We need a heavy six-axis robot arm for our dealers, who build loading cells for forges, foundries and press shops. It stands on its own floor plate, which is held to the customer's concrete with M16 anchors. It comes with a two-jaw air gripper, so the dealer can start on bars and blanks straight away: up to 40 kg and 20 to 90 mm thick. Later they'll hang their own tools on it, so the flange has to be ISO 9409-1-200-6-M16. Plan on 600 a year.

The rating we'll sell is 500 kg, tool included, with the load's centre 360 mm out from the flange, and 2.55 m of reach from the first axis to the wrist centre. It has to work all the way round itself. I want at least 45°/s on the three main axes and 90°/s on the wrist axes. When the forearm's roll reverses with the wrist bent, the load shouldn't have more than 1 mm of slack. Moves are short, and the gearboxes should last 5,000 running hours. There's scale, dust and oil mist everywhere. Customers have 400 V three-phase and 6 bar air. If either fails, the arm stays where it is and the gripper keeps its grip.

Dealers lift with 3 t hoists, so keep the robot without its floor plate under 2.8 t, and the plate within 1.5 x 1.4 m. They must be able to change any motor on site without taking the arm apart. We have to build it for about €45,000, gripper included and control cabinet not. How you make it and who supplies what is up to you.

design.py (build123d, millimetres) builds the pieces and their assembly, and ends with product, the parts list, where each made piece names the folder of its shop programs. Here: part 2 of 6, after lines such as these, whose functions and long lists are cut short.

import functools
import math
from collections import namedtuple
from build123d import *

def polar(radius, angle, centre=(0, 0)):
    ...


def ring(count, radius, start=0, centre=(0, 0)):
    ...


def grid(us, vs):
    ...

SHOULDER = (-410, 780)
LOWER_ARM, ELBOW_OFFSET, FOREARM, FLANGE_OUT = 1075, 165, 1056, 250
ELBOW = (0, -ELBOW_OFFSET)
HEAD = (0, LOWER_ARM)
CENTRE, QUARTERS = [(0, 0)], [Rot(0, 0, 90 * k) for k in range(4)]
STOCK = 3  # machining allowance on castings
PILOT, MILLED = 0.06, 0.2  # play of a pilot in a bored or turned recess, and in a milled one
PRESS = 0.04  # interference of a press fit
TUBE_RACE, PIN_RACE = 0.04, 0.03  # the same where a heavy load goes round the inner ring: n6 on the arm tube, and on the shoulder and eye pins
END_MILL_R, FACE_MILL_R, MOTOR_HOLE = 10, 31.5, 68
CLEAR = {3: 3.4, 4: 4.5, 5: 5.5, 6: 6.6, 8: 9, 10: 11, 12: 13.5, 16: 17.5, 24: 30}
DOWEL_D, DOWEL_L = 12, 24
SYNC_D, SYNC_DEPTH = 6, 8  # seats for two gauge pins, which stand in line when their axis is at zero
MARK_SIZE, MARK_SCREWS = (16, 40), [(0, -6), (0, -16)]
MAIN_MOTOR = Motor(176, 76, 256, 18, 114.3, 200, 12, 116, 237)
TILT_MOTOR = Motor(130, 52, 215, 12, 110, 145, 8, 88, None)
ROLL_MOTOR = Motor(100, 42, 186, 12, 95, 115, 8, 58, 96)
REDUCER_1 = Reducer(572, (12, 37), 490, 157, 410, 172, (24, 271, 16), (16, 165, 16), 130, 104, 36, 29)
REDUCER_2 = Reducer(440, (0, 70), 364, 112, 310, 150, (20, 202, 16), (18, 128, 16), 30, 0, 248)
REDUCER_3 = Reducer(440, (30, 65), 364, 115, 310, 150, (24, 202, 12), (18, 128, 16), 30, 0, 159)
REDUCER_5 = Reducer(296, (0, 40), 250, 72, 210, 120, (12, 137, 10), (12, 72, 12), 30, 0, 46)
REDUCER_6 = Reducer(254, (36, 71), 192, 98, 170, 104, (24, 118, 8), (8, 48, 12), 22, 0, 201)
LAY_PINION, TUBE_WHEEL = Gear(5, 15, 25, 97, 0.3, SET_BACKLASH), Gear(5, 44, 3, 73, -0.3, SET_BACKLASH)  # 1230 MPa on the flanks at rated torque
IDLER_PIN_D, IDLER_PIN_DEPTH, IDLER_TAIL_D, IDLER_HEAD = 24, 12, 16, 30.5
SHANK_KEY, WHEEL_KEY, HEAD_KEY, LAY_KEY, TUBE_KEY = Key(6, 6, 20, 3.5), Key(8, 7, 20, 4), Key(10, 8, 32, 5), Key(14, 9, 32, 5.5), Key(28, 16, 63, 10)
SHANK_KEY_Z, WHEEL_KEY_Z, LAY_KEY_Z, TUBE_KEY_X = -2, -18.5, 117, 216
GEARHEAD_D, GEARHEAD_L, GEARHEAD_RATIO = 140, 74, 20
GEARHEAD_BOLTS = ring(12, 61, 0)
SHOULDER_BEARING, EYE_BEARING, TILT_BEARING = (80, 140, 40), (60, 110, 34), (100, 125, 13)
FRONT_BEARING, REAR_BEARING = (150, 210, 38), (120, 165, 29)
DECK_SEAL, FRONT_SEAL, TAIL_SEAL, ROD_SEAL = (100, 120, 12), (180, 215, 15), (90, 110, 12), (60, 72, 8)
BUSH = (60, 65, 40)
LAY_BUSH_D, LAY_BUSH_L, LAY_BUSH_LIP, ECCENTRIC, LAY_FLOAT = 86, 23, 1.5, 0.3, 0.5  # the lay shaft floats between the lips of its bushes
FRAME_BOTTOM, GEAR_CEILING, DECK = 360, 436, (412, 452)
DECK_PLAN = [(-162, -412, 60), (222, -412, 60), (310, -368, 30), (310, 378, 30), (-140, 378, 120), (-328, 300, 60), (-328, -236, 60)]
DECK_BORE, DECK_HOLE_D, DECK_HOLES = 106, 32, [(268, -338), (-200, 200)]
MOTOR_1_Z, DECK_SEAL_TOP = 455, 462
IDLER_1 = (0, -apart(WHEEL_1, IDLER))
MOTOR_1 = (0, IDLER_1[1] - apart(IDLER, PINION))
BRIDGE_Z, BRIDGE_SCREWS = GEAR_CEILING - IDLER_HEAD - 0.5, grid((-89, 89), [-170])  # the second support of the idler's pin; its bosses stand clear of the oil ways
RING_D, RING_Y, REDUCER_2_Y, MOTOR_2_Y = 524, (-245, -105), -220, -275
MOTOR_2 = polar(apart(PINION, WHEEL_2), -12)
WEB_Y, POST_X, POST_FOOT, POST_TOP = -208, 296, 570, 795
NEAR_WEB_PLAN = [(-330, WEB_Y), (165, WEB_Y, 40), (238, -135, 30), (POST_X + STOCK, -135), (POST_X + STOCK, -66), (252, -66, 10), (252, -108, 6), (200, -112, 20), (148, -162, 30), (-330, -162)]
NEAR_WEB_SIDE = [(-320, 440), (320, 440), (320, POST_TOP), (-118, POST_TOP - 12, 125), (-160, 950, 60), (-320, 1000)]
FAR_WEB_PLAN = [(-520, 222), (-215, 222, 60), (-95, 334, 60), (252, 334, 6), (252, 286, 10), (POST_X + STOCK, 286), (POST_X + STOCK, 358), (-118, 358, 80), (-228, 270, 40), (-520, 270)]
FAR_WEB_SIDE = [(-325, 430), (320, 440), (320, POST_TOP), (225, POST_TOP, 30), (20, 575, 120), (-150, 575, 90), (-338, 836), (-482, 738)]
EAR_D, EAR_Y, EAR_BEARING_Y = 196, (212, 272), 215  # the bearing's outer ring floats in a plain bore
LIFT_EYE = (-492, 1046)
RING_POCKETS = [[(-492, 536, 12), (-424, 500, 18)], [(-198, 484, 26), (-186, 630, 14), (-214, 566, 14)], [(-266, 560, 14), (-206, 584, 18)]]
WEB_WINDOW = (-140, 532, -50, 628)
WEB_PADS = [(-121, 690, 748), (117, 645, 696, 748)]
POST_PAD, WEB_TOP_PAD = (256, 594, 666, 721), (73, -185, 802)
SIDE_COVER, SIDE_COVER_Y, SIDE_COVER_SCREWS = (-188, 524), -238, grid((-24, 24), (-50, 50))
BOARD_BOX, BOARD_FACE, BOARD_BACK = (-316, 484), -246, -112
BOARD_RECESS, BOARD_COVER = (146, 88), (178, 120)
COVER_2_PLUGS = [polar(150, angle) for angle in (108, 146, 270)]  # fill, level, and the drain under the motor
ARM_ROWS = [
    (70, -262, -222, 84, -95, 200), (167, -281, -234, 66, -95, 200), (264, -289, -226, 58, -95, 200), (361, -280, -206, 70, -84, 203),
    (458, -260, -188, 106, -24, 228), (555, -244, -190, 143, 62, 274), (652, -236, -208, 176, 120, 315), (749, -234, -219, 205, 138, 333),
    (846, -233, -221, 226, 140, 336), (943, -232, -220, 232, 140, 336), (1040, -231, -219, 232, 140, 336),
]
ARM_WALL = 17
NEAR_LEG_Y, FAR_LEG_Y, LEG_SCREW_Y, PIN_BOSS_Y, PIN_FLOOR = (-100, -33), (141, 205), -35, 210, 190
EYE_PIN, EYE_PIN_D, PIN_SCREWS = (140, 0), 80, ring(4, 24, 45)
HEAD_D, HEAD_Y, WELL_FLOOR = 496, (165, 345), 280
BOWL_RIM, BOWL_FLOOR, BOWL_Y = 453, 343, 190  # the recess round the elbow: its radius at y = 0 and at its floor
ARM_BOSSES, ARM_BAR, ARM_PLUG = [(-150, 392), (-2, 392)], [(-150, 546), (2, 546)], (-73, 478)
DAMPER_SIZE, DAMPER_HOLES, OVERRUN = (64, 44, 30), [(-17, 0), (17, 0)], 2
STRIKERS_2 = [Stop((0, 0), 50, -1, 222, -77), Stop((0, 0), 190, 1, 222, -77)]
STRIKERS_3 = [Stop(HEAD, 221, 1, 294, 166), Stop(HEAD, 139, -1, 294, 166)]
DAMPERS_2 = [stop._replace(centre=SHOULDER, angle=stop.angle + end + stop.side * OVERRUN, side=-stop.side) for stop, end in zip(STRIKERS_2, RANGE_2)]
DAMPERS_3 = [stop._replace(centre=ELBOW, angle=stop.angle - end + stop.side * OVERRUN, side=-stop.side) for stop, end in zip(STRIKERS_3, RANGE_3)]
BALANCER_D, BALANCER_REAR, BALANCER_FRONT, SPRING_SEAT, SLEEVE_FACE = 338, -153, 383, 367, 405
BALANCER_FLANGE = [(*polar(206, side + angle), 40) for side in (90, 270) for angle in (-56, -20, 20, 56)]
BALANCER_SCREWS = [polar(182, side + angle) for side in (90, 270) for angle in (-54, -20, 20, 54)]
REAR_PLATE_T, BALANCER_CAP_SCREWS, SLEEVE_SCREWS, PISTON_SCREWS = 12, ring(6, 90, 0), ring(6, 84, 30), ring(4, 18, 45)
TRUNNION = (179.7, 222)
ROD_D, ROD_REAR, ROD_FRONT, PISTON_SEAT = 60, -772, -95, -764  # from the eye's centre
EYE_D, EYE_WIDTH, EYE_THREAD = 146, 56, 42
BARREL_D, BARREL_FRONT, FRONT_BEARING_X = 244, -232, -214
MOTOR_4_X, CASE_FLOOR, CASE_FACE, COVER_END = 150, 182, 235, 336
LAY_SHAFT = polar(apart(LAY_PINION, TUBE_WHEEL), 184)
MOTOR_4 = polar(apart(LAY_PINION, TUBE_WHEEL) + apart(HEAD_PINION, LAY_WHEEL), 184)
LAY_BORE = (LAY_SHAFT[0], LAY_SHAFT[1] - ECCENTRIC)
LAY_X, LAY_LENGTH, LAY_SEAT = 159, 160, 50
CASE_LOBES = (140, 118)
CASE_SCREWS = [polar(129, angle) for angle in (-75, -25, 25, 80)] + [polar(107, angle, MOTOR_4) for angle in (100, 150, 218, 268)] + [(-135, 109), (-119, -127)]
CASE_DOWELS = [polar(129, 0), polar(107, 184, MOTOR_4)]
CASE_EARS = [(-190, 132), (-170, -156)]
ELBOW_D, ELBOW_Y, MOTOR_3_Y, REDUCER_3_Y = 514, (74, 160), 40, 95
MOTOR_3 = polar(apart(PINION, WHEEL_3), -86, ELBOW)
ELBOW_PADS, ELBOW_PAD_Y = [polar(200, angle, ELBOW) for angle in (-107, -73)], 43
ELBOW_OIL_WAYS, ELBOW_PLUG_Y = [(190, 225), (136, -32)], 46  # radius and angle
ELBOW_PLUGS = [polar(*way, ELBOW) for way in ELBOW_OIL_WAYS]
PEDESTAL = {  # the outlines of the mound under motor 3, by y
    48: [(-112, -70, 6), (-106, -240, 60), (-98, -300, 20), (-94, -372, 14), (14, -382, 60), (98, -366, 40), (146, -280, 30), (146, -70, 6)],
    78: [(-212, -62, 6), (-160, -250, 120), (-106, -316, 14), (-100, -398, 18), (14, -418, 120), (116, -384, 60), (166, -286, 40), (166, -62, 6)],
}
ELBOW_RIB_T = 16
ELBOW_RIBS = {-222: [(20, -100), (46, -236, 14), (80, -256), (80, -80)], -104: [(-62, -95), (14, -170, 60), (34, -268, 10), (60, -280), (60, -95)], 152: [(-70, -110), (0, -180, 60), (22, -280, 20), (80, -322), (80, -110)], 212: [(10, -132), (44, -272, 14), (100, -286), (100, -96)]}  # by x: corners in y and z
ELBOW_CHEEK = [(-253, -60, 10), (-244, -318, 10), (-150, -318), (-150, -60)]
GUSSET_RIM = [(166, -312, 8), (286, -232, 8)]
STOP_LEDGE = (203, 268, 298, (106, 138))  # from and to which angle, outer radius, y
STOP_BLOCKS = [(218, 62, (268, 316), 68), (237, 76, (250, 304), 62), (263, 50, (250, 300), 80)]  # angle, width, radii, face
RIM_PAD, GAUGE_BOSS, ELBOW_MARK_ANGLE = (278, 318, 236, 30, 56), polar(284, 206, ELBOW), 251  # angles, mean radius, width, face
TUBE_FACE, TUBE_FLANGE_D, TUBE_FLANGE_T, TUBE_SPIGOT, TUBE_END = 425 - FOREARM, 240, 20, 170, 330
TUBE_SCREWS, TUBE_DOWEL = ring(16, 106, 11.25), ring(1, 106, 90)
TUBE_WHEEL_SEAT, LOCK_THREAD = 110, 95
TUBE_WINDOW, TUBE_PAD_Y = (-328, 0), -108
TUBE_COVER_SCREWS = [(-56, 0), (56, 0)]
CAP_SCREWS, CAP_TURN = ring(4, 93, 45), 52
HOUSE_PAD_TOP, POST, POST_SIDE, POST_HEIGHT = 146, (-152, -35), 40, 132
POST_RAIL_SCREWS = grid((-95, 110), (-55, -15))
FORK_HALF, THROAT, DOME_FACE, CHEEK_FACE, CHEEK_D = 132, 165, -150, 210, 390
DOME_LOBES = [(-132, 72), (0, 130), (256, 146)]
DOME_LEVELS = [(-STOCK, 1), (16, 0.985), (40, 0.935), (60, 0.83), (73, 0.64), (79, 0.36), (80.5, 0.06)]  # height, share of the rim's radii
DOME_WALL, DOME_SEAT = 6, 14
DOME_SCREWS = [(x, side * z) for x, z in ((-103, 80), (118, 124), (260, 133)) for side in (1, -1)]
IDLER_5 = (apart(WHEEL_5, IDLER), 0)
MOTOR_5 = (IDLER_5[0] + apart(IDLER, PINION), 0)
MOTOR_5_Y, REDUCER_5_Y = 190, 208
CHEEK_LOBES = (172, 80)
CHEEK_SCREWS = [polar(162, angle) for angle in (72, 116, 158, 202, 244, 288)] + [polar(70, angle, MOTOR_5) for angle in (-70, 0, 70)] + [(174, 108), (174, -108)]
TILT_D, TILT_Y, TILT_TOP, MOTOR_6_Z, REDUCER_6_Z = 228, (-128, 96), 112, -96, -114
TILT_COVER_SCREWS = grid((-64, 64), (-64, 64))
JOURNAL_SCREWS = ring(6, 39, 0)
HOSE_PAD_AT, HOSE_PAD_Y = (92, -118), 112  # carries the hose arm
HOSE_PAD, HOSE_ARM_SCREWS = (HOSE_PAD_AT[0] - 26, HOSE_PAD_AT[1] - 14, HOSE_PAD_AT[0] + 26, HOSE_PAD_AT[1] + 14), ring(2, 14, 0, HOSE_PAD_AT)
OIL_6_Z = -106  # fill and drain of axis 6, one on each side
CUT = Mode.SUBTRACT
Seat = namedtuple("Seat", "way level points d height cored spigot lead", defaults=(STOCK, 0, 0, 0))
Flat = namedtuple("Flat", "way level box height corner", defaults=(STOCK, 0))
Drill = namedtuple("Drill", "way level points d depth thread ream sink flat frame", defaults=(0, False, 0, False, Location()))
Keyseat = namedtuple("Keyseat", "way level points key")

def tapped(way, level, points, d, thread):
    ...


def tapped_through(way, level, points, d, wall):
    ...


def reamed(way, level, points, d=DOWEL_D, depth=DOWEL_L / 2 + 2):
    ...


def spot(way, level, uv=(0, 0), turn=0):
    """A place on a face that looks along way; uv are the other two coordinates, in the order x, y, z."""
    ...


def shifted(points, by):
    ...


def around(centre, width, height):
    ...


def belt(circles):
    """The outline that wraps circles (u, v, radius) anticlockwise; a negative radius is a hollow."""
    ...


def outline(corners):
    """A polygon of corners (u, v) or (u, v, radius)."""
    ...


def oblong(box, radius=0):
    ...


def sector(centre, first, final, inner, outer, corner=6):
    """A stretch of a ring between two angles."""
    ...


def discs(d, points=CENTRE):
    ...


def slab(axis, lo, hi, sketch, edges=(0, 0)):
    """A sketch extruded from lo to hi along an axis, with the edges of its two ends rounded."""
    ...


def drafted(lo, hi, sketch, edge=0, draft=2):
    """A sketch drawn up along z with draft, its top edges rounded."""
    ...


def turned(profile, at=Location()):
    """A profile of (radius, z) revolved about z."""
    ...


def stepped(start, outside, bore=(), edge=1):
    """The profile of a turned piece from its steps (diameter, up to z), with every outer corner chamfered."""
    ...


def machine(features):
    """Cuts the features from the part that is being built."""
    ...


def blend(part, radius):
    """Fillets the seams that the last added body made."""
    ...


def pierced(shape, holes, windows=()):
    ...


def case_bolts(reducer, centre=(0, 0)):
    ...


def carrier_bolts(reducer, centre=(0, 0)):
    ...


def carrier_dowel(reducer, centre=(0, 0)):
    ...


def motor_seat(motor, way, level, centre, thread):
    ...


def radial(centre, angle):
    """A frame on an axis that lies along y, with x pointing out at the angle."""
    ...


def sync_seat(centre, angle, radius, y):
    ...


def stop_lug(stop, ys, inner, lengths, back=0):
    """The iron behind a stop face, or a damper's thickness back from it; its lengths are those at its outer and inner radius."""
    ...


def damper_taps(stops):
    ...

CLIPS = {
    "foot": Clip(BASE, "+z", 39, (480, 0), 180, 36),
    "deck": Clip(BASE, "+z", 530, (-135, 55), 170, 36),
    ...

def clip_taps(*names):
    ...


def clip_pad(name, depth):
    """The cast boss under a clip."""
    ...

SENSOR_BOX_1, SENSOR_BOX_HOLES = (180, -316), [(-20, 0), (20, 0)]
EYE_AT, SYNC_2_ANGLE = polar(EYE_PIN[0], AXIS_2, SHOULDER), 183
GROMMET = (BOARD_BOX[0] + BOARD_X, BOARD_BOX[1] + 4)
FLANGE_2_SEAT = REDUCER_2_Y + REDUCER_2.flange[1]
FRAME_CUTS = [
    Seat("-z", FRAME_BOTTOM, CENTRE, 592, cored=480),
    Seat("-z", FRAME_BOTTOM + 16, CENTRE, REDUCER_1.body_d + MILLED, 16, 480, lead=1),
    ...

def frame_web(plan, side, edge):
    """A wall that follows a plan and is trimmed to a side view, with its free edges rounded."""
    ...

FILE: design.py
@functools.cache
def frame_casting():
    with BuildPart() as frame:
        add(slab("z", *DECK, outline(DECK_PLAN), (6, 6)))
        add(slab("z", FRAME_BOTTOM - STOCK, DECK[0] + 10, discs(584)))
        blend(frame, 5)
        add(slab("z", 386, DECK[0] + 10, belt([(*IDLER_1, 100), (*MOTOR_1, 52)]), (10, 0)))
        add(slab("z", 296, DECK[0] + 10, oblong((-16, 304, 16, 378), 6), (4, 0)))  # lug for the stop lever
        add(frame_web(NEAR_WEB_PLAN, NEAR_WEB_SIDE, 5))
        add(frame_web(FAR_WEB_PLAN, FAR_WEB_SIDE, 5))
        add(slab("y", RING_Y[0] + 8, BOARD_BACK, belt([(*SHOULDER, RING_D / 2 - 3), (-385, 452, 30), (-252, 452, 30)]), (22, 12)))
        add(slab("y", *RING_Y, discs(RING_D, [SHOULDER]), (24, 8)))
        add(slab("z", 398, 420, outline([(-128, -402, 20), (-128, -232), (-320, -190), (-320, -234, 40), (-161, -402, 20)]), (6, 0)))
        add(slab("y", -420, BOARD_FACE - STOCK, oblong((-420, 418, -204, 470), 4)), mode=CUT)
        add(slab("y", BOARD_FACE - STOCK, -200, oblong(around(BOARD_BOX, BOARD_COVER[0] + 2, BOARD_COVER[1] + 2), 14)))
        add(slab("y", -230, -190, oblong((-240, 440, -146, 660), 12), (8, 0)))
        add(slab("y", SIDE_COVER_Y, -220, oblong((-230, 445, -152, 592), 8), (2, 0)))
        add(slab("y", -190, -146, belt([(*LIFT_EYE, 30), (-545, 995, 22), (-425, 1025, 22)]), (6, 6)) - slab("z", LIFT_EYE[1] + 21, 1100, discs(1200)))
        add(slab("y", EAR_Y[0], EAR_Y[1] + STOCK, discs(EAR_D, [SHOULDER]), (5, 0)))
        for x, low, *_, high in WEB_PADS:
            add(slab("y", WEB_Y - 8, WEB_Y + 10, belt([(x, low, 17), (x, high, 17)]), (5, 0)))
        add(slab("y", -144, -120, discs(40, [(266, 545)]), (6, 0)))
        add(slab("y", -141, -125, belt([(POST_PAD[0], z, 13) for z in (POST_PAD[1], POST_PAD[-1])]), (3, 0)))
        add(slab("z", 770, WEB_TOP_PAD[2], oblong(around(WEB_TOP_PAD, 68, 34), 8), (0, 2)))
        add([stop_lug(stop, (RING_Y[1] - 10, stop.y + DAMPER_SIZE[1] / 2), 192, (50, 55), DAMPER_SIZE[2]) for stop in DAMPERS_2])
        add(slab("z", 440, MOTOR_1_Z + STOCK, oblong(around(MOTOR_1, 180, 178), 26)))
        for side in (-1, 1):
            add(slab("z", 440, 462, oblong(around((side * 136, -372), 74, 22), 8), (0, 5)))
        add(slab("z", 440, DECK_SEAL_TOP, discs(150), (0, 4)))
        for name, depth in (("deck", 85), ("shoulder", 85), ("web", 90), ("hoses", 14), ("web top", 12), ("post", 14)):
            add(clip_pad(name, depth))
        add(slab("z", 340, GEAR_CEILING + 2, discs(REDUCER_1.body_d - 2 * STOCK), (0, 8)), mode=CUT)  # gear room
        add(slab("z", 400, GEAR_CEILING + 2, belt([(*IDLER_1, 78), (*MOTOR_1, 37)])), mode=CUT)
        add(slab("z", GEAR_CEILING - STOCK, 445, discs(42, [IDLER_1])))
        add([slab("z", BRIDGE_Z - STOCK, 445, belt([(x, y, 14), (1.2 * x, y, 16)])) for x, y in BRIDGE_SCREWS])
        add(slab("z", 420, 470, discs(MOTOR_HOLE, [MOTOR_1])), mode=CUT)
        add(slab("z", 420, 470, discs(DECK_BORE)), mode=CUT)
        add(slab("y", -260, FLANGE_2_SEAT - STOCK, discs(REDUCER_2.flange_d + 8, [SHOULDER])), mode=CUT)
        add(slab("y", -260, -100, discs(REDUCER_2.body_d - 2 * STOCK, [SHOULDER])), mode=CUT)
        add([slab("y", -212, -100, belt(pocket), (8, 0)) for pocket in RING_POCKETS], mode=CUT)
        add(slab("y", 200, 290, discs(SHOULDER_BEARING[1] - 2 * STOCK, [SHOULDER])), mode=CUT)
        add(slab("y", 200, 290, discs(90, [EYE_AT])), mode=CUT)  # way in for the eye pin and, as the arm is swung, for the driver of its screws
        add(slab("y", -250, -200, oblong(around(SIDE_COVER, 28, 76), 12)), mode=CUT)  # core hole
        add([slab("y", -240, -150, oblong(WEB_WINDOW, 14)), slab("x", POST_X - 1, 310, oblong((-150, DECK[1], 368, POST_FOOT)))], mode=CUT)
        add(slab("y", -260, BOARD_BACK - 10, oblong(around(BOARD_BOX, *BOARD_RECESS), 8)), mode=CUT)
        add(slab("y", -130, BOARD_BACK + 1, discs(50, [GROMMET])), mode=CUT)
    return frame.part


def make_frame():
    with BuildPart() as frame:
        add(frame_casting())
        machine(FRAME_CUTS)
    return frame.part


# The shoulder cover: z runs out from the reducer's case
COVER_2_SCREWS, COVER_2_SEAT, COVER_2_DISC, COVER_2_PAD = ring(*REDUCER_2.case_bolts[:2]), 19, 34, REDUCER_2_Y - MOTOR_2_Y
SHOULDER_COVER_CUTS = [
    Seat("-z", -STOCK, CENTRE, 450, cored=326),
    Seat("-z", 0, CENTRE, 450, spigot=350 - MILLED, lead=0.5),
    Seat("+z", COVER_2_SEAT, COVER_2_SCREWS, 22, 8),
    Flat("+z", COVER_2_PAD, around((MOTOR_2[0] - 12, MOTOR_2[1]), 230, 204)),
    *motor_seat(MAIN_MOTOR, "+z", COVER_2_PAD, MOTOR_2, 20),
    Drill("+z", COVER_2_SEAT, COVER_2_SCREWS, CLEAR[10], 28),
    tapped_through("+z", COVER_2_DISC + 4, COVER_2_PLUGS, 20, 20),
]


@functools.cache
def shoulder_cover_casting():
    with BuildPart() as cover:
        add(turned([(166, -2 * STOCK), (220, -2 * STOCK), (219, 25, 3), (184, 25, 4), (177, COVER_2_DISC, 5), (0, COVER_2_DISC), (0, 20), (164, 20, 6)]))
        add(drafted(25, COVER_2_PAD + STOCK, oblong(around(MOTOR_2, 190, 190), 24)))
        blend(cover, 3)
        add([Pos(at) * turned([(0, 25), (26, 25), (28, 36), (0, 36)]) for at in COVER_2_SCREWS if max(abs(at[0] - MOTOR_2[0]), abs(at[1] - MOTOR_2[1])) > 128], mode=CUT)
        add(drafted(25, COVER_2_PAD - 4, discs(112), 8))
        add(drafted(25, COVER_2_DISC + 4, discs(36, COVER_2_PLUGS), 2))
        add(drafted(10, 38, belt([(0, 0, 46), (*MOTOR_2, 42)]), 3), mode=CUT)
        add(Pos(MOTOR_2) * turned([(0, 30), (MOTOR_HOLE / 2 + 1, 30), (MOTOR_HOLE / 2, 62), (0, 62)]), mode=CUT)
    return cover.part


def make_shoulder_cover():
    with BuildPart() as cover:
        add(shoulder_cover_casting())
        machine(SHOULDER_COVER_CUTS)
    return cover.part


# ---- Lower arm
CARRIER_2_Y, CARRIER_3_Y = REDUCER_2_Y + REDUCER_2.length, REDUCER_3_Y + REDUCER_3.length
DRIVER_HOLES = [polar(REDUCER_2.carrier_bolts[1], angle) for angle in (-30, *range(30, 171, 20))]  # in the far leg; the eye pin's bore frees two more screws
FAR_LEG = [(0, 0, 70), (*DRIVER_HOLES[0], 22), (*EYE_PIN, 68), (330, 290, -270), (26, 290, 30), (-180, 250, 40), (-186, 100, 34), (*DRIVER_HOLES[-1], 22)]
ARM_BOSS_Y, ARM_BAR_Y = -88, 30
LOWER_ARM_CUTS = [
    Seat("-y", CARRIER_2_Y, CENTRE, REDUCER_2.carrier_d + MILLED, CARRIER_2_Y - NEAR_LEG_Y[0], 176, lead=1),
    Seat("-y", CARRIER_3_Y, [HEAD], REDUCER_3.carrier_d + MILLED, 8, 156, lead=1),
    Seat("+y", WELL_FLOOR, [HEAD], 296, cored=156),
    Seat("+y", PIN_BOSS_Y, CENTRE, 130),
    Seat("+y", PIN_FLOOR, CENTRE, SHOULDER_BEARING[0] + PILOT, PIN_BOSS_Y - PIN_FLOOR, lead=1),
    Seat("+y", FAR_LEG_Y[1] - 6, [EYE_PIN], 92, 6, 70),
    Seat("+y", FAR_LEG_Y[0] - 1, [EYE_PIN], EYE_PIN_D, FAR_LEG_Y[1] - FAR_LEG_Y[0] - 5, 70, lead=1),
    Drill("+y", FAR_LEG_Y[1], DRIVER_HOLES, 27, 76),
    Drill("+y", NEAR_LEG_Y[1], carrier_bolts(REDUCER_2), 26, NEAR_LEG_Y[1] - LEG_SCREW_Y, flat=True),
    Drill("-y", CARRIER_2_Y, carrier_bolts(REDUCER_2), CLEAR[16], 39),
    Drill("-y", CARRIER_3_Y, carrier_bolts(REDUCER_3, HEAD), CLEAR[16], 40),
    reamed("-y", CARRIER_2_Y, carrier_dowel(REDUCER_2)),
    reamed("-y", CARRIER_3_Y, carrier_dowel(REDUCER_3, HEAD)),
    tapped("+y", PIN_FLOOR, PIN_SCREWS, 12, 21),
    sync_seat((0, 0), SYNC_2_ANGLE, 254, NEAR_LEG_Y[0] + 14),
    sync_seat(HEAD, 0, HEAD_D / 2, HEAD_Y[0] + 14),
    tapped("-y", ARM_BOSS_Y, ARM_BOSSES, 12, 16),
    tapped("-y", ARM_BAR_Y, ARM_BAR, 12, 16),
    Drill("-y", NEAR_LEG_Y[0], [polar(170, angle) for angle in (212, 254, 290, 325)], 9, 66),  # for the fixture
    Drill("-y", CARRIER_3_Y - 8, ring(4, 180, 45, HEAD), 9, 48),  # for the fixture
    *clip_taps("arm low", "arm high"),
]


def arm_body(wall):
    """The S-curved beam with its ridged front, or with a wall the room inside it."""
    with BuildPart() as beam:
        sections = []
        for z, crest, front, rear, near, far in ARM_ROWS:
            floor = near + wall * (1.25 if z < 600 else 2 if z < 700 else 2.6)  # thicker under the elbow's recess
            middle, corner = (near + far) / 2, 10 if wall else 20
            corners = [(front + wall, floor, corner), (rear - wall, floor, corner), (rear + 6 - wall, middle, 200), (rear - wall, far - wall, corner), (front + wall, far - wall, corner), (crest + wall, middle, 70)]
            sections.append(Plane.XY.offset(z - bool(wall)) * outline(corners))
        loft(sections)
    return beam.part


@functools.cache
def lower_arm_casting():
    with BuildSketch() as ridge:
        SlotArc(Edge.make_circle(338, start_angle=86, end_angle=121), 26)
    bowl, under_bowl = (turned([(0, 0), (BOWL_RIM + 1.2 * wall, 0), (BOWL_FLOOR + 0.6 * wall, BOWL_Y + wall, 22 + wall), (0, BOWL_Y + wall)], spot("+y", 0, HEAD, -90)) for wall in (0, ARM_WALL + 3))
    with BuildPart() as arm:
        add(arm_body(0))
        add(bowl, mode=CUT)
        add(slab("y", *HEAD_Y, discs(HEAD_D, [HEAD]), (0, 8)))
        add(arm_body(ARM_WALL) - [under_bowl, slab("y", 100, WELL_FLOOR + STOCK, discs(470, [HEAD]))], mode=CUT)
        add(slab("x", 20, 130, oblong((-20, -100, FAR_LEG_Y[0] + 4, 285), 70)), mode=CUT)  # the arch between the legs
        add(slab("y", NEAR_LEG_Y[0], -54, belt([(0, 0, 186), (22, 268, 30), (-180, 250, 40), (-178, 120, 42)]), (4, 8)))
        add(slab("y", -70, NEAR_LEG_Y[1], discs(344), (0, 8)))
        add(slab("y", *FAR_LEG_Y, belt(FAR_LEG), (8, 4)))
        add(slab("y", 190, PIN_BOSS_Y + STOCK, discs(120)))
        add([stop_lug(stop, (NEAR_LEG_Y[0], -54), 176, lengths) for stop, lengths in zip(STRIKERS_2, ((115, 100), (60, 120)))])
        for stop in STRIKERS_3:
            add([stop_lug(stop, (stop.y - DAMPER_SIZE[1] / 2, HEAD_Y[0]), 262, (30, 70)), stop_lug(stop, (HEAD_Y[0], 240), 240, (30, 90))])
        add(slab("y", -107, -80, ridge.sketch, (6, 0)))
        add(slab("y", -104, -85, belt([(-95, 283, 15), (-35, 296, 15)]), (3, 0)))
        add(slab("y", ARM_BOSS_Y, ARM_BOSS_Y + 30, discs(32, ARM_BOSSES), (5, 0)))
        add(slab("y", ARM_BAR_Y, ARM_BAR_Y + 42, belt([(*end, 15) for end in ARM_BAR]), (4, 0)))
        add(turned([(0, -6), (41, -6), (39, 4, 2), (0, 4)], spot("-y", -7, ARM_PLUG) * Rot(-41, 0, 0)))  # core plug
        add([clip_pad("arm low", 25), clip_pad("arm high", 20)])
        add(slab("y", 150, CARRIER_3_Y - 8, discs(436, [HEAD]), (0, 10)), mode=CUT)
        add(slab("y", WELL_FLOOR + STOCK, 360, discs(410, [HEAD]), (14, 0)), mode=CUT)  # the well over the elbow's screws
        add(slab("y", 200, 300, discs(160, [HEAD])), mode=CUT)
        add(slab("y", -110, CARRIER_2_Y - STOCK, discs(REDUCER_2.carrier_d - 2 * STOCK)), mode=CUT)
        add(slab("y", -110, -20, discs(180)), mode=CUT)
        add(slab("y", NEAR_LEG_Y[1], 70, discs(292), (0, 12)), mode=CUT)  # room for the shoulder's screws
        add([slab("y", 140, 220, discs(EYE_PIN_D - 2 * STOCK, [EYE_PIN])), slab("y", 140, FAR_LEG_Y[0] + 7, discs(124), (0, 5))], mode=CUT)
        add(slab("y", 215, 380, belt([(-10, 560, 58), (0, 690, 58)])), mode=CUT)  # the cables leave here
        add(slab("y", 140, 220, discs(90, [(-85, 225)])), mode=CUT)  # hand hole at the lower clip
    return arm.part


def make_lower_arm():
    with BuildPart() as arm:
        add(lower_arm_casting())
        machine(LOWER_ARM_CUTS)
    return arm.part


# ---- Arm house
ALONG_4 = spot("+x", 0)
FLANGE_3_SEAT = REDUCER_3_Y + REDUCER_3.flange[0]
ELBOW_BRACKET_SCREWS, ELBOW_BRACKET_Z = [(-205, 66), (-165, 66)], 112
TOP_BRACKET, TOP_BRACKET_Z = (196, -128), 140
TOP_BRACKET_SCREWS = shifted([(-18, 24), (18, 24)], TOP_BRACKET)
SENSOR_BOX_3, SENSOR_BOX_3_Y = (280, -192), 96
LAY_FLOORS = (LAY_X - LAY_FLOAT - LAY_BUSH_LIP, LAY_X + LAY_LENGTH + LAY_FLOAT + LAY_BUSH_LIP)
SYNC_LUG, BARREL_PAD = (-228, -22, -180, 22, 176), (20, -80, 146, -44, 124)  # plan and top
BARREL_SCREW = (36, -60)
ELBOW_MARK = spot("-y", STOP_LEDGE[3][0], polar(ELBOW_D / 2 + 6, ELBOW_MARK_ANGLE, ELBOW), ELBOW_MARK_ANGLE + 90)
ARM_HOUSE_CUTS = [
    Seat("+y", FLANGE_3_SEAT, [ELBOW], REDUCER_3.flange_d + 6, cored=354),
    Seat("+y", REDUCER_3_Y - 2, [ELBOW], REDUCER_3.body_d + MILLED, REDUCER_3.flange[0] + 2, 334, lead=1),
    Flat("-y", MOTOR_3_Y, around(MOTOR_3, 192, 192), corner=END_MILL_R),
    *motor_seat(MAIN_MOTOR, "-y", MOTOR_3_Y, MOTOR_3, 20),
    Seat("-y", ELBOW_PAD_Y, ELBOW_PADS, 28, 2),
    Seat("-y", ELBOW_PLUG_Y, ELBOW_PLUGS, 28, 2),
    Seat("-x", BARREL_FRONT, CENTRE, BARREL_D + 8, cored=190),
    Seat("-x", FRONT_BEARING_X - 2, CENTRE, FRONT_SEAL[1], FRONT_BEARING_X - 2 - BARREL_FRONT, 190, lead=1),
    Seat("-x", FRONT_BEARING_X + FRONT_BEARING[2], CENTRE, FRONT_BEARING[1] - 2 * PRESS, FRONT_BEARING[2] + 2, 190),
    Seat("-x", MOTOR_4_X, [MOTOR_4], 232, cored=MOTOR_HOLE),
    *motor_seat(MAIN_MOTOR, "-x", MOTOR_4_X, MOTOR_4, 20),
    Flat("+x", CASE_FACE, (-388, -146, 170, 148)),
    Seat("+x", CASE_FLOOR, [MOTOR_4], GEARHEAD_D + PILOT, 2, MOTOR_HOLE, lead=0.5),
    Seat("+x", CASE_FLOOR - REAR_BEARING[2], CENTRE, REAR_BEARING[1] - 2 * PRESS, REAR_BEARING[2] - 2, 148, lead=1),
    Seat("+x", LAY_FLOORS[0], [LAY_BORE], LAY_BUSH_D, LAY_BUSH_L, lead=1),
    tapped("+y", FLANGE_3_SEAT, case_bolts(REDUCER_3, ELBOW), 12, 23),
    tapped("+x", CASE_FACE, CASE_SCREWS, 8, 18),
    reamed("+x", CASE_FACE, CASE_DOWELS),
    tapped("+x", CASE_FLOOR, shifted(GEARHEAD_BOLTS, MOTOR_4), 8, 13),
    tapped_through("-y", ELBOW_PLUG_Y, ELBOW_PLUGS, 20, 28),
    tapped("+z", HOUSE_PAD_TOP, POST_RAIL_SCREWS, 8, 16),
    tapped("+z", ELBOW_BRACKET_Z, ELBOW_BRACKET_SCREWS, 8, 12),
    tapped("+z", TOP_BRACKET_Z, TOP_BRACKET_SCREWS, 6, 11),
    tapped("-y", SENSOR_BOX_3_Y, shifted([(v, u) for u, v in SENSOR_BOX_HOLES], SENSOR_BOX_3), 6, 13),
    tapped("-y", ELBOW_PAD_Y, ELBOW_PADS, 20, 16),  # plugged seats for the calibration tool
    tapped("+z", 0, MARK_SCREWS, 4, 8)._replace(frame=ELBOW_MARK),
    tapped("+z", BARREL_PAD[4], [BARREL_SCREW], 8, 18),
    *damper_taps(DAMPERS_3),
    sync_seat(ELBOW, 0, ELBOW_D / 2, ELBOW_Y[1] - 14),
    reamed("+z", SYNC_LUG[4], [(SYNC_LUG[0] + 12, 0)], SYNC_D, SYNC_DEPTH),
    Drill("+y", ELBOW_Y[1], [polar(240, angle, ELBOW) for angle in (-156, -113, -86, -36)], 9, 106),  # for the fixture
    Drill("+x", CASE_FLOOR + 2, CASE_EARS, 9, 24),  # for the fixture
    *clip_taps("barrel", "motors"),
]


def case_outline(inset=0):
    return belt([(0, 0, CASE_LOBES[0] - inset), (*MOTOR_4, CASE_LOBES[1] - inset)])

@functools.cache
def arm_house_casting():
    r = BARREL_D / 2
    with BuildPart() as house:
        add(slab("y", *ELBOW_Y, discs(ELBOW_D, [ELBOW]), (8, 4)))
        add(slab("y", ELBOW_Y[0], 120, outline(ELBOW_CHEEK), (5, 5)))
        loft([Plane.XZ.offset(-y) * outline(corners) for y, corners in PEDESTAL.items()])
        add(turned([(0, BARREL_FRONT - STOCK), (r, BARREL_FRONT - STOCK, 6), (r, 170), (0, 170)], ALONG_4 * Rot(0, 0, 90)))
        add(slab("x", MOTOR_4_X - STOCK, CASE_FACE + STOCK, case_outline(), (8, 0)))
        add(slab("y", SENSOR_BOX_3_Y, 124, outline([(150, -60), (150, -335), (305, -222, 20), (305, -156, 8), (228, -156), (228, -60)]), (5, 5)))
        add(slab("y", MOTOR_3_Y - STOCK, 70, oblong(around(MOTOR_3, 184, 184), 16)))
        add(slab("y", ELBOW_PLUG_Y - 2, 80, discs(40, ELBOW_PLUGS), (3, 0)))
        add([slab("y", 60, 80, belt([(*polar(r, angle, ELBOW), 23) for r in (radius - 34, radius)]), (10, 0)) for radius, angle in ELBOW_OIL_WAYS])
        add(slab("y", ELBOW_Y[0] - 5, 80, belt([(*polar(232, angle, ELBOW), 14) for angle in (212, 226)]), (2, 0)))
        add([slab("x", x - ELBOW_RIB_T / 2, x + ELBOW_RIB_T / 2, outline(corners), (4, 4)) for x, corners in ELBOW_RIBS.items()])
        add(slab("y", 52, 100, belt(GUSSET_RIM), (4, 0)))
        add(slab("y", ELBOW_PAD_Y - 2, 80, discs(36, [*ELBOW_PADS, polar(195, -90, ELBOW)]), (2, 0)))
        first, final, reach, ys = STOP_LEDGE
        add(slab("y", *ys, sector(ELBOW, first, final, 240, reach), (4, 4)))
        for angle, width, (inner, outer), face in STOP_BLOCKS:
            add(radial(ELBOW, angle) * slab("y", face, ys[1] - 6, oblong((inner, -width / 2, outer, width / 2), 6), (4, 4)))
        add(slab("y", 88, ys[1] - 6, discs(40, [GAUGE_BOSS]), (3, 3)))
        first, final, radius, width, face = RIM_PAD
        add(slab("y", face, 90, sector(ELBOW, first, final, radius - width / 2, radius + width / 2), (4, 0)))
        for stop in DAMPERS_3:
            add([stop_lug(stop, ys, inner, (75, 55), DAMPER_SIZE[2]) for ys, inner in (((124, ELBOW_Y[1]), 240), ((ELBOW_Y[1], stop.y + DAMPER_SIZE[1] / 2), 256))])
        add(slab("y", 100, 132, belt([(*polar(246, angle, ELBOW), 20) for angle in (-58, -46)]), (5, 5)))
        for y, z in CASE_EARS:
            add(slab("x", CASE_FLOOR - 18, CASE_FLOOR + 2, belt([(y, z, 13), (y, z * 0.8, 22)]), (3, 3)))
        for x, _ in POST_RAIL_SCREWS[::2]:
            add(slab("z", 80, HOUSE_PAD_TOP, oblong(around((x, POST[1]), 40, 76), 12), (0, 3)))
        add(slab("z", 40, ELBOW_BRACKET_Z, oblong((-224, 50, -146, 100), 10)))
        add(slab("z", 100, TOP_BRACKET_Z, oblong(around(shifted([TOP_BRACKET], (0, 22))[0], 64, 40), 8)))
        add(slab("y", -130, -100, discs(34, [(-150, -6)]), (5, 0)))
        add(clip_pad("barrel", 70))
        add(clip_pad("motors", 20))
        add(slab("x", 138, 170, discs(LAY_BUSH_D + 20, [LAY_SHAFT])) - slab("x", 130, 170, discs(244, [MOTOR_4])))
        add([slab("z", 90, top, oblong(plan, 6), (0, 4)) for *plan, top in (SYNC_LUG, BARREL_PAD)])
        add([slab("x", CASE_FACE + STOCK, 280, oblong((0, -152, 170, 0))), slab("x", -280, BARREL_FRONT - STOCK, discs(BARREL_D + 14))], mode=CUT)
        add(slab("x", CASE_FLOOR - 2, 250, case_outline(22), (3, 0)), mode=CUT)
        add(slab("x", 170, CASE_FLOOR + 2, pierced(discs(GEARHEAD_D + 8, [MOTOR_4]), [(LAY_BUSH_D + 12, [LAY_SHAFT])])))
        add(slab("x", 130, 200, discs(MOTOR_HOLE, [MOTOR_4])), mode=CUT)
        add(turned([(0, -250), (97, -250), (97, -165, 8), (77, -135, 20), (77, 90), (71, 90), (71, 110), (77, 110), (77, 200), (0, 200)], ALONG_4), mode=CUT)
        add(slab("y", FLANGE_3_SEAT + STOCK, 170, discs(REDUCER_3.flange_d + 8, [ELBOW])), mode=CUT)
        add(slab("y", 89, 140, discs(REDUCER_3.body_d - 2 * STOCK, [ELBOW]), (3, 0)) - slab("x", -250, 250, discs(182)), mode=CUT)
        add(slab("y", 70, 90, oblong((-84, -318, 96, -110), 50), (8, 0)), mode=CUT)
        add([slab("y", 74, 91, belt([(*polar(r, angle, ELBOW), 12) for r in (radius - 34, radius)])) for radius, angle in ELBOW_OIL_WAYS], mode=CUT)
        add(slab("y", 58, 90, belt([(*ELBOW, 66), (*MOTOR_3, 37)])), mode=CUT)
        add(slab("y", 20, 70, discs(MOTOR_HOLE, [MOTOR_3])), mode=CUT)
    return house.part


def make_arm_house():
    with BuildPart() as house:
        add(arm_house_casting())
        machine(ARM_HOUSE_CUTS)
    return house.part


# The gear cover, the rear cap and the tube have z along axis 4
# The cover holds the lay shaft's rear bearing, so it is bolted to the house metal to metal
GEAR_COVER_SEAT, LAY_BOSS = 280, LAY_FLOORS[1] - LAY_BUSH_L
GEAR_SCREW_SEAT, SPOT_STOCK = GEAR_COVER_SEAT - 1, 2  # spot faces under the heads
GEAR_COVER_PLUGS, GEAR_PLUG_SEAT = shifted([(0, 52), (0, -52)], MOTOR_4), COVER_END - 1
GEAR_COVER_CUTS = [
    Flat("-z", CASE_FACE, (-388, -148, 148, 148)),
    Seat("-z", LAY_FLOORS[1], [LAY_BORE], LAY_BUSH_D, LAY_BUSH_L, lead=1),
    Seat("-z", TUBE_END - 4, CENTRE, TAIL_SEAL[1], TAIL_SEAL[2] + 2, 94, lead=1),
    Drill("-z", CASE_FACE, CASE_SCREWS, CLEAR[8], 46),
    reamed("-z", CASE_FACE, CASE_DOWELS, DOWEL_D + 0.1),
    tapped("+z", COVER_END, [tuple((Rot(0, 0, CAP_TURN) * Pos(at)).position)[:2] for at in CAP_SCREWS], 6, 10),
    Seat("+z", GEAR_PLUG_SEAT, GEAR_COVER_PLUGS, 28, 1),
    Seat("+z", GEAR_SCREW_SEAT, CASE_SCREWS, 16, SPOT_STOCK),
    tapped_through("+z", GEAR_PLUG_SEAT, GEAR_COVER_PLUGS, 20, 20),
]


@functools.cache
def gear_cover_casting():
    with BuildPart() as cover:
        add(drafted(CASE_FACE - STOCK, GEAR_COVER_SEAT, case_outline(), 2, 1))
        add(drafted(GEAR_COVER_SEAT - 10, COVER_END, case_outline(4), 20))
        for at in CASE_SCREWS:
            add(Pos(at) * turned([(0, GEAR_SCREW_SEAT + SPOT_STOCK), (8.5, GEAR_SCREW_SEAT + SPOT_STOCK), (10.5, COVER_END + 1), (0, COVER_END + 1)]), mode=CUT)
        add(drafted(CASE_FACE - 5, COVER_END - 18, case_outline(22), 10, 2), mode=CUT)
        add(Pos(LAY_SHAFT) * turned([(0, LAY_BOSS), (56, LAY_BOSS, 3), (59, 325), (0, 325)]))
        add(turned([(0, TUBE_END - 18), (66, TUBE_END - 18, 2), (68, 325), (0, 325)]))
        add(turned([(0, 300), (49.5, 300), (48, 340), (0, 340)]), mode=CUT)
    return cover.part


def make_gear_cover():
    with BuildPart() as cover:
        add(gear_cover_casting())
        machine(GEAR_COVER_CUTS)
    return cover.part


CAP_FLANGE, CAP_ENTRY_Z = 8, 46
REAR_CAP_CUTS = [Seat("-z", 0, CENTRE, 212, cored=150), Drill("-z", 0, CAP_SCREWS, CLEAR[6], 10), Drill("+x", 86, [(0, CAP_ENTRY_Z)], 50, 24)]


@functools.cache
def rear_cap_casting():
    with BuildPart() as cap:
        add(turned([(79, -STOCK), (103, -STOCK), (102.5, CAP_FLANGE, 2), (85, CAP_FLANGE, 2), (82, 82, 8), (0, 82), (0, 76), (76, 76, 4)]))
    return cap.part


def make_rear_cap():
    with BuildPart() as cap:
        add(rear_cap_casting())
        machine(REAR_CAP_CUTS)
    return cap.part


TUBE_BACK, TUBE_COLLAR, TUBE_NUT_X = TUBE_FACE + TUBE_FLANGE_T, BARREL_FRONT - 4, CASE_FLOOR + TUBE_WHEEL.hi
TUBE_NOSE = [(TUBE_SPIGOT / 2 - 1, TUBE_FACE - 6), (TUBE_SPIGOT / 2, TUBE_FACE - 5), (TUBE_SPIGOT / 2, TUBE_FACE), (TUBE_FLANGE_D / 2 - 1, TUBE_FACE), (TUBE_FLANGE_D / 2, TUBE_FACE + 1), (TUBE_FLANGE_D / 2, TUBE_BACK + 2)]
TUBE_JOURNALS = [(108, TUBE_COLLAR)] + stepped(TUBE_COLLAR - 9, [(230, TUBE_COLLAR), (FRONT_SEAL[0], FRONT_BEARING_X), (FRONT_BEARING[0] + TUBE_RACE, -172), (136, 145), (REAR_BEARING[0] + TUBE_RACE, CASE_FLOOR - 1), (TUBE_WHEEL_SEAT, TUBE_NUT_X - 4), (LOCK_THREAD, TUBE_NUT_X + 22), (TAIL_SEAL[0], TUBE_END)])[4:-2]
TUBE_SKIN = [(91, TUBE_BACK, 3), (92, -430, 900), (105, -262, 100), (105, TUBE_COLLAR + STOCK)]
TUBE_BORE = [(30, TUBE_END), (31, 130, 60), (50, 70, 60), (52, -225, 40), (74, -275, 40), (74, TUBE_FACE - 6)]
ARM_TUBE_CUTS = [
    Keyseat("+x", TUBE_WHEEL_SEAT / 2 - TUBE_KEY.sunk, [(0, TUBE_KEY_X)], TUBE_KEY),
    reamed("+y", 105, [(0, TUBE_COLLAR - 20)], SYNC_D, SYNC_DEPTH),
    Drill("-z", TUBE_FACE, TUBE_SCREWS, CLEAR[12], TUBE_FLANGE_T + 1),
    reamed("-z", TUBE_FACE, TUBE_DOWEL),
    tapped("-x", TUBE_PAD_Y, [(z, x) for x, z in shifted(TUBE_COVER_SCREWS, TUBE_WINDOW)], 6, 12),
]


@functools.cache
def arm_tube_casting():
    rough = [(93, TUBE_COLLAR + STOCK), (93, FRONT_BEARING_X + STOCK), (78, FRONT_BEARING_X + STOCK), (78, -169), (71, -162), (71, 148), (63, 156), (63, 184), (58, 190), (58, 254), (50.5, 262), (50.5, 280), (48, 284), (48, TUBE_END)]
    nose = [(88, TUBE_FACE - 6), (88, TUBE_FACE - STOCK), (TUBE_FLANGE_D / 2 + STOCK, TUBE_FACE - STOCK), (TUBE_FLANGE_D / 2 + STOCK, TUBE_BACK)]
    x, z = TUBE_WINDOW
    with BuildPart() as tube:
        add(turned([(0, TUBE_FACE - 6), *nose, *TUBE_SKIN, *rough, (0, TUBE_END)]))
        add(slab("x", -94, -70, oblong((z - 32, TUBE_BACK + 18, z + 32, x), 14), (5, 0)))
        add(slab("x", TUBE_PAD_Y, -60, belt([(z, x - 35, 39), (z, x + 35, 39)]), (2, 0)))
        add(turned([(0, TUBE_END), *TUBE_BORE, (0, TUBE_FACE - 6)]), mode=CUT)
        add(slab("x", -120, -40, belt([(z, x - 20, 24), (z, x + 20, 24)])), mode=CUT)
    return tube.part


def make_arm_tube():
    with BuildPart() as tube:
        add(arm_tube_casting())
        for path in (TUBE_NOSE, TUBE_JOURNALS):
            add(turned([*path, (130, path[-1][1]), (130, path[0][1] - 1)]), mode=CUT)
        machine(ARM_TUBE_CUTS)
    return tube.part


# ---- Wrist
NECK_FACE, FLANGE_5_SEAT = TUBE_FACE + FOREARM, REDUCER_5_Y - REDUCER_5.flange[1]
THROAT_PLUGS, BUFFERS = grid((-42, 42), (-42, 42)), [(0, -104), (0, 104)]
WRIST_HOUSING_CUTS = [
    Flat("+y", CHEEK_FACE, (-180, -180, 356, 180)),
    Seat("+y", FLANGE_5_SEAT, CENTRE, REDUCER_5.flange_d + 2, cored=240),
    Seat("+y", FORK_HALF - 1, CENTRE, REDUCER_5.body_d + MILLED, FLANGE_5_SEAT - FORK_HALF + 1, 240, lead=1),
    Seat("+y", CHEEK_FACE - IDLER_PIN_DEPTH - 0.5, [IDLER_5], IDLER_PIN_D, IDLER_PIN_DEPTH + 0.5, lead=0.5),
    Flat("-y", DOME_FACE, (-212, -154, 410, 154)),
    Seat("-y", 1 - FORK_HALF, CENTRE, TILT_BEARING[1] + PILOT, 1 - FORK_HALF - DOME_FACE, 112, lead=0.5),  # the outer ring floats
    Flat("-y", MOTOR_5_Y, around(MOTOR_5, 146, 146), corner=FACE_MILL_R),
    *motor_seat(TILT_MOTOR, "-y", MOTOR_5_Y, MOTOR_5, 15),
    Seat("+x", NECK_FACE, CENTRE, TUBE_FLANGE_D + 10, cored=140),
    Seat("+x", NECK_FACE - 8, CENTRE, TUBE_SPIGOT + MILLED, 8, 140, lead=1),
    tapped("+y", FLANGE_5_SEAT, case_bolts(REDUCER_5), 10, 22),
    tapped("+y", CHEEK_FACE, CHEEK_SCREWS, 6, 11),
    tapped("-y", DOME_FACE, DOME_SCREWS, 6, 13),
    tapped("+x", NECK_FACE, TUBE_SCREWS, 12, 23),
    reamed("+x", NECK_FACE, TUBE_DOWEL, DOWEL_D + PILOT),
    tapped("+y", CHEEK_FACE - IDLER_PIN_DEPTH - 0.5, [IDLER_5], 10, 20),
    sync_seat((0, 0), 90, CHEEK_D / 2, FORK_HALF + 20),
    tapped_through("-x", THROAT, THROAT_PLUGS, 20, 22),  # core holes
    tapped("-x", THROAT, BUFFERS, 8, 12),
    Drill("+y", 200, [polar(183, angle) for angle in (100, 260)], 9, 70),  # for the fixture
    *clip_taps("neck", "cheek"),
]


def dome_outline(inset=0, share=1):
    return belt([(x, 0, r * share - inset) for x, r in [*DOME_LOBES, DOME_LOBES[1]]])


def dome_body(levels, wall=0):
    """The wrist's bulb over its rim, with z outward, or with a wall the room inside it."""
    with BuildPart() as dome:
        loft([Plane.XY.offset(height - wall * (height + 20) / 100) * dome_outline(wall, share) for height, share in levels])
    return dome.part


def cheek_outline(inset=0):
    return belt([(0, 0, CHEEK_LOBES[0] - inset), (*MOTOR_5, CHEEK_LOBES[1] - inset)])


@functools.cache
def wrist_housing_casting():
    neck = [(0, THROAT), (132, THROAT, 14), (146, 280, 260), (TUBE_FLANGE_D / 2, NECK_FACE + STOCK), (0, NECK_FACE + STOCK)]
    with BuildPart() as housing:
        add(turned(neck, ALONG_4))
        add(slab("y", -140, 204, oblong((THROAT, -108, 372, 108), 58), (0, 14)))
        add(spot("+y", DOME_FACE) * dome_body(DOME_LEVELS[:4]))
        add(slab("y", -FORK_HALF, FORK_HALF, oblong((-250, -200, THROAT, 200))), mode=CUT)
        add(slab("y", FORK_HALF, 200, belt([(0, 0, CHEEK_D / 2), (255, 0, 100)]), (12, 8)))
        add(slab("y", 190, CHEEK_FACE + STOCK, cheek_outline()))
        add(slab("x", DOME_LOBES[0][0] - DOME_LOBES[0][1], -180, oblong((146, -45, 190, 45), 10), (3, 0)))  # pad for the fixture
        add(slab("y", -170, MOTOR_5_Y - STOCK, oblong(around((MOTOR_5[0] + 1, 0), 172, 176), 28)), mode=CUT)  # room of motor 5
        add(turned([(0, 200), (112, 200, 20), (126, 290, 100), (112, 365, 20), (74, 392), (74, 440), (0, 440)], ALONG_4), mode=CUT)
        add(slab("y", 160, 192, oblong((170, -16, 190, 16), 6)))  # takes the idler's screw
        add(slab("y", -170, -60, discs(90, [(330, 0)])), mode=CUT)  # way to the clip
        add(slab("y", CLIPS["neck"].level, CLIPS["neck"].level + 20, oblong((346, -122, 370, 14), 8)))
        add(slab("y", 120, 220, discs(REDUCER_5.body_d - 2 * STOCK)), mode=CUT)
        add(slab("y", FLANGE_5_SEAT + STOCK, 220, discs(REDUCER_5.flange_d + 5)), mode=CUT)
        add([slab("y", -170, -120, discs(116)), slab("y", 120, 158, discs(50, [(138, -106), (138, 106)]), (0, 8))], mode=CUT)
        add(slab("y", 180, 220, discs(MOTOR_HOLE, [MOTOR_5])), mode=CUT)
    return housing.part


def make_wrist_housing():
    with BuildPart() as housing:
        add(wrist_housing_casting())
        machine(WRIST_HOUSING_CUTS)
    return housing.part


DOME_COVER_CUTS = [Flat("-z", 0, (-212, -154, 410, 154)), Drill("-z", 0, DOME_SCREWS, CLEAR[6], DOME_SEAT + 1)]


@functools.cache
def dome_cover_casting():
    with BuildPart() as room:
        add(dome_body(DOME_LEVELS[:-1], DOME_WALL))
        for at in DOME_SCREWS:
            loft([Plane.XY.offset(z) * belt([(*at, r), (at[0], 1.4 * at[1], r + 14)]) for z, r in ((-10, 13), (90, 18))], mode=CUT)
        add(Pos(440, 0, 0) * turned([(0, -10), (58, -10), (110, 90), (0, 90)]), mode=CUT)
    with BuildPart() as cover:
        add(dome_body(DOME_LEVELS))
        add(turned([(0, 40), (104, 40), (103, 62), (92, 83, 5), (0, 83)]))
        add(room.part, mode=CUT)
        for at in DOME_SCREWS:
            loft([Plane.XY.offset(z) * belt([(*at, r), (at[0], 1.4 * at[1], r + 14)]) for z, r in ((DOME_SEAT, 8), (90, 12))], mode=CUT)
        add(slab("y", -70, 70, discs(186, [(448, 112)])), mode=CUT)  # the thumb hollow at the rear
    return cover.part


def make_dome_cover():
    with BuildPart() as cover:
        add(dome_cover_casting())
        machine(DOME_COVER_CUTS)
    return cover.part


CHEEK_FLANGE = 10
CHEEK_PLUGS, CHEEK_PLUG_SEAT = [(-60, 90), (-60, -90)], 45
CHEEK_COVER_CUTS = [Flat("-z", 0, (-180, -180, 356, 180)), Drill("-z", 0, CHEEK_SCREWS, CLEAR[6], CHEEK_FLANGE + 1), Seat("+z", CHEEK_PLUG_SEAT, CHEEK_PLUGS, 28, 1), tapped("+z", CHEEK_PLUG_SEAT, CHEEK_PLUGS, 20, 14)]


@functools.cache
def cheek_cover_casting():
    with BuildPart() as cover:
        add(drafted(-STOCK, CHEEK_FLANGE, cheek_outline(), 2))
        add(drafted(0, 46, cheek_outline(19), 16, 4))
        blend(cover, 3)
        add(drafted(-5, 37, cheek_outline(26), 9, 4), mode=CUT)
    return cover.part


def make_cheek_cover():
    with BuildPart() as cover:
        add(cheek_cover_casting())
        machine(CHEEK_COVER_CUTS)
    return cover.part


CARRIER_5_Y, FLANGE_6_SEAT, JOURNAL_FLOOR = REDUCER_5_Y - REDUCER_5.length, REDUCER_6_Z - REDUCER_6.flange[0], TILT_Y[0] + 6
TILT_LUG, OIL_6_MOUTHS = 135, [("+x", REDUCER_6.flange_d / 2), ("-x", -REDUCER_6.flange_d / 2)]
TILT_BODY_CUTS = [
    Seat("-z", FLANGE_6_SEAT, CENTRE, REDUCER_6.flange_d + 8, cored=182),
    Seat("-z", REDUCER_6_Z + 1, CENTRE, REDUCER_6.body_d + MILLED, REDUCER_6.flange[0] + 1, 182, lead=1),
    Flat("+z", TILT_TOP, (-83, -116, 83, 104)),
    Seat("+z", MOTOR_6_Z, CENTRE, 134, cored=MOTOR_HOLE),
    *motor_seat(ROLL_MOTOR, "+z", MOTOR_6_Z, (0, 0), 15),
    Seat("+y", CARRIER_5_Y, CENTRE, REDUCER_5.carrier_d + MILLED, TILT_Y[1] - CARRIER_5_Y, lead=1),
    Seat("+y", HOSE_PAD_Y, [HOSE_PAD_AT], 60),
    Seat("-y", JOURNAL_FLOOR, CENTRE, TILT_BEARING[0] + PILOT, JOURNAL_FLOOR - TILT_Y[0], 52, lead=1),
    tapped("-z", FLANGE_6_SEAT, case_bolts(REDUCER_6), 8, 16),
    tapped("+y", CARRIER_5_Y, carrier_bolts(REDUCER_5), 12, 19),
    reamed("+y", CARRIER_5_Y, carrier_dowel(REDUCER_5)),
    tapped("-y", JOURNAL_FLOOR, JOURNAL_SCREWS, 8, 18),
    tapped("+z", TILT_TOP, TILT_COVER_SCREWS, 6, 12),
    tapped("+y", HOSE_PAD_Y, HOSE_ARM_SCREWS, 8, 16),
    *(cut for way, x in OIL_6_MOUTHS for cut in (tapped(way, x, [(0, OIL_6_Z)], 12, 16), Drill(way, x, [(0, OIL_6_Z)], 8, 95))),
    sync_seat((0, 0), 180, TILT_D / 2, TILT_Y[1] - 26),
    Drill("+z", 20, [(-TILT_LUG, 18), (TILT_LUG, 18)], 9, 42),  # for the fixture
    Drill("+y", 32, grid((-TILT_LUG, TILT_LUG), (-10, 10)), 8, 66),
]


@functools.cache
def tilt_body_casting():
    r = REDUCER_6.flange_d / 2
    with BuildPart() as body:
        add(slab("y", *TILT_Y, discs(TILT_D), (22, 3)))
        add(turned([(0, FLANGE_6_SEAT - STOCK), (r, FLANGE_6_SEAT - STOCK), (r, -92, 20), (88, -40), (0, -40)]))
        add(slab("y", TILT_Y[1], 140, discs(TILT_D - 8)), mode=CUT)
        add(slab("z", 40, TILT_TOP + STOCK, oblong(around((0, 0), 156, 156), 16)))
        add(slab("z", -20, 20, oblong((-TILT_LUG - 12, -32, TILT_LUG + 12, 32), 4), (3, 3)))
        add(slab("y", 40, HOSE_PAD_Y + STOCK, oblong(HOSE_PAD, 6)))
        add(slab("z", MOTOR_6_Z + STOCK, 130, discs(138)), mode=CUT)
        add(slab("z", -170, REDUCER_6_Z + 2, discs(REDUCER_6.body_d - 2 * STOCK)), mode=CUT)
        add(slab("z", -120, -80, discs(MOTOR_HOLE)), mode=CUT)
        add([slab("y", -140, 0, discs(56)), slab("y", -90, 54, discs(172), (16, 16))], mode=CUT)
    return body.part


def make_tilt_body():
    with BuildPart() as body:
        add(tilt_body_casting())
        machine(TILT_BODY_CUTS)
    return body.part


# ---- Balancer
SLEEVE_PILOT = 128
BALANCER_HOUSING_CUTS = [
    Seat("-z", BALANCER_REAR, CENTRE, 420, cored=308),
    Seat("+z", SLEEVE_FACE, CENTRE, 212, cored=118),
    Seat("+z", SPRING_SEAT - 1, CENTRE, SLEEVE_PILOT, SLEEVE_FACE - SPRING_SEAT + 1, 118, lead=1),
    *(Seat(way, side * TRUNNION[0], CENTRE, 118, TRUNNION[1] - TRUNNION[0], spigot=BUSH[0] - PILOT, lead=1) for way, side in (("+x", 1), ("-x", -1))),
    tapped_through("-z", BALANCER_REAR, BALANCER_SCREWS, 12, 54),
    tapped("+z", SLEEVE_FACE, SLEEVE_SCREWS, 10, 18),
    Drill("+x", 8, [(-181, 190)], 12, 18),
]


@functools.cache
def balancer_housing_casting():
    r, rear, nose = BALANCER_D / 2, BALANCER_REAR - STOCK, SLEEVE_FACE + STOCK
    with BuildPart() as housing:
        add(turned([(0, rear), (r, rear), (r, BALANCER_FRONT, 16), (138, BALANCER_FRONT, 3), (136, 396, 6), (103, 396, 3), (102, nose), (0, nose)], Rot(0, 0, 90)))
        add(slab("z", rear, -100, outline(BALANCER_FLANGE), (0, 12)))
        add([
            slab("x", -TRUNNION[0] - STOCK, TRUNNION[0] + STOCK, discs(108)),
            slab("x", -TRUNNION[1], TRUNNION[1], discs(BUSH[0] + 2 * STOCK)),
            slab("x", -174, 174, oblong((-22, -110, 22, -30)), (4, 4)),
            slab("x", -8, 8, outline([(-160, 165), (-160, 215), (-194, 212, 10), (-194, 168, 10)]), (3, 3)),
        ])
        add(turned([(0, rear), (157, rear), (157, 335, 10), (154.5, 346, 10), (154.5, SPRING_SEAT, 2), (SLEEVE_PILOT / 2 - STOCK, SPRING_SEAT), (SLEEVE_PILOT / 2 - STOCK, nose), (0, nose)]), mode=CUT)
        add([slab("x", *sorted((side * 176, side * 230)), discs(24)) for side in (-1, 1)], mode=CUT)
    return housing.part


def make_balancer_housing():
    with BuildPart() as housing:
        add(balancer_housing_casting())
        machine(BALANCER_HOUSING_CUTS)
    return housing.part


SLEEVE_FRONT, SLEEVE_REAR = SLEEVE_FACE + 16, 110
BUSH_SEAT = SLEEVE_FRONT - ROD_SEAL[2] - 2 * BUSH[2]
SLEEVE_OUTSIDE = [((SLEEVE_PILOT - MILLED) / 2, 349), ((SLEEVE_PILOT - MILLED) / 2, SLEEVE_FACE), (104, SLEEVE_FACE)]
SLEEVE_INSIDE = [(37, SLEEVE_FRONT), (ROD_SEAL[1] / 2, SLEEVE_FRONT - 1), (ROD_SEAL[1] / 2, SLEEVE_FRONT - ROD_SEAL[2]), (BUSH[1] / 2, SLEEVE_FRONT - ROD_SEAL[2]), (BUSH[1] / 2, BUSH_SEAT), (31, BUSH_SEAT), (31, 314)]
SLEEVE_CUTS = [Drill("+z", SLEEVE_FRONT, SLEEVE_SCREWS, CLEAR[10], 18)]


@functools.cache
def guide_sleeve_casting():
    back, front = SLEEVE_FACE - STOCK, SLEEVE_FRONT + STOCK
    with BuildPart() as sleeve:
        add(turned([(34, SLEEVE_REAR - STOCK), (48, SLEEVE_REAR - STOCK), (48, 335, 10), (67, 358), (67, back), (100, back), (100, front), (28, front), (28, 324), (34, 312)]))
    return sleeve.part


def make_guide_sleeve():
    with BuildPart() as sleeve:
        add(guide_sleeve_casting())
        add([slab("z", 100, SLEEVE_REAR, discs(100)), turned([*SLEEVE_OUTSIDE, (104, 349)])], mode=CUT)
        add(turned([(0, 430), (104, 430), (104, SLEEVE_FRONT), *SLEEVE_INSIDE, (0, 314)]), mode=CUT)
        machine(SLEEVE_CUTS)
    return sleeve.part


PISTON_BACK, PISTON_HUB = ROD_REAR - 18, ROD_REAR + 37
PISTON_CUTS = [
    Seat("-z", PISTON_BACK, CENTRE, 130),
    Seat("+z", ROD_REAR, CENTRE, ROD_D, PISTON_HUB - ROD_REAR, 50, lead=1),
    Drill("-z", PISTON_BACK, PISTON_SCREWS, CLEAR[12], 20),
    Drill("+z", PISTON_SEAT + 16, ring(4, 82), 9, 42),  # vents
]


@functools.cache
def piston_casting():
    back, seat = PISTON_BACK - STOCK, PISTON_SEAT
    with BuildPart() as piston:
        add(turned([(0, back), (58, back), (62, back + 7), (152, back + 7), (151, seat), (111, seat), (110, seat + 16, 3), (52, seat + 16, 3), (48, PISTON_HUB, 2), (28, PISTON_HUB), (26.5, ROD_REAR + STOCK), (0, ROD_REAR + STOCK)]))
    return piston.part


def make_piston():
    with BuildPart() as piston:
        add(piston_casting())
        machine(PISTON_CUTS)
    return piston.part


ROD_PROFILE = stepped(ROD_REAR, [(ROD_D - PILOT, ROD_FRONT)], edge=1.5)
EYE_TIP, RELIEF_R = ROD_FRONT - 56, 4
ROD_SOCKET = [(EYE_THREAD / 2 + 1, ROD_FRONT), (EYE_THREAD / 2, ROD_FRONT - 1), (EYE_THREAD / 2, EYE_TIP - 3), (EYE_THREAD / 2 - 1, EYE_TIP - 3), (EYE_THREAD / 2 - 1, EYE_TIP - 10), (11, EYE_TIP - 10)]
ROD_PILOT = Drill("+z", ROD_FRONT, CENTRE, 24, 69.8)
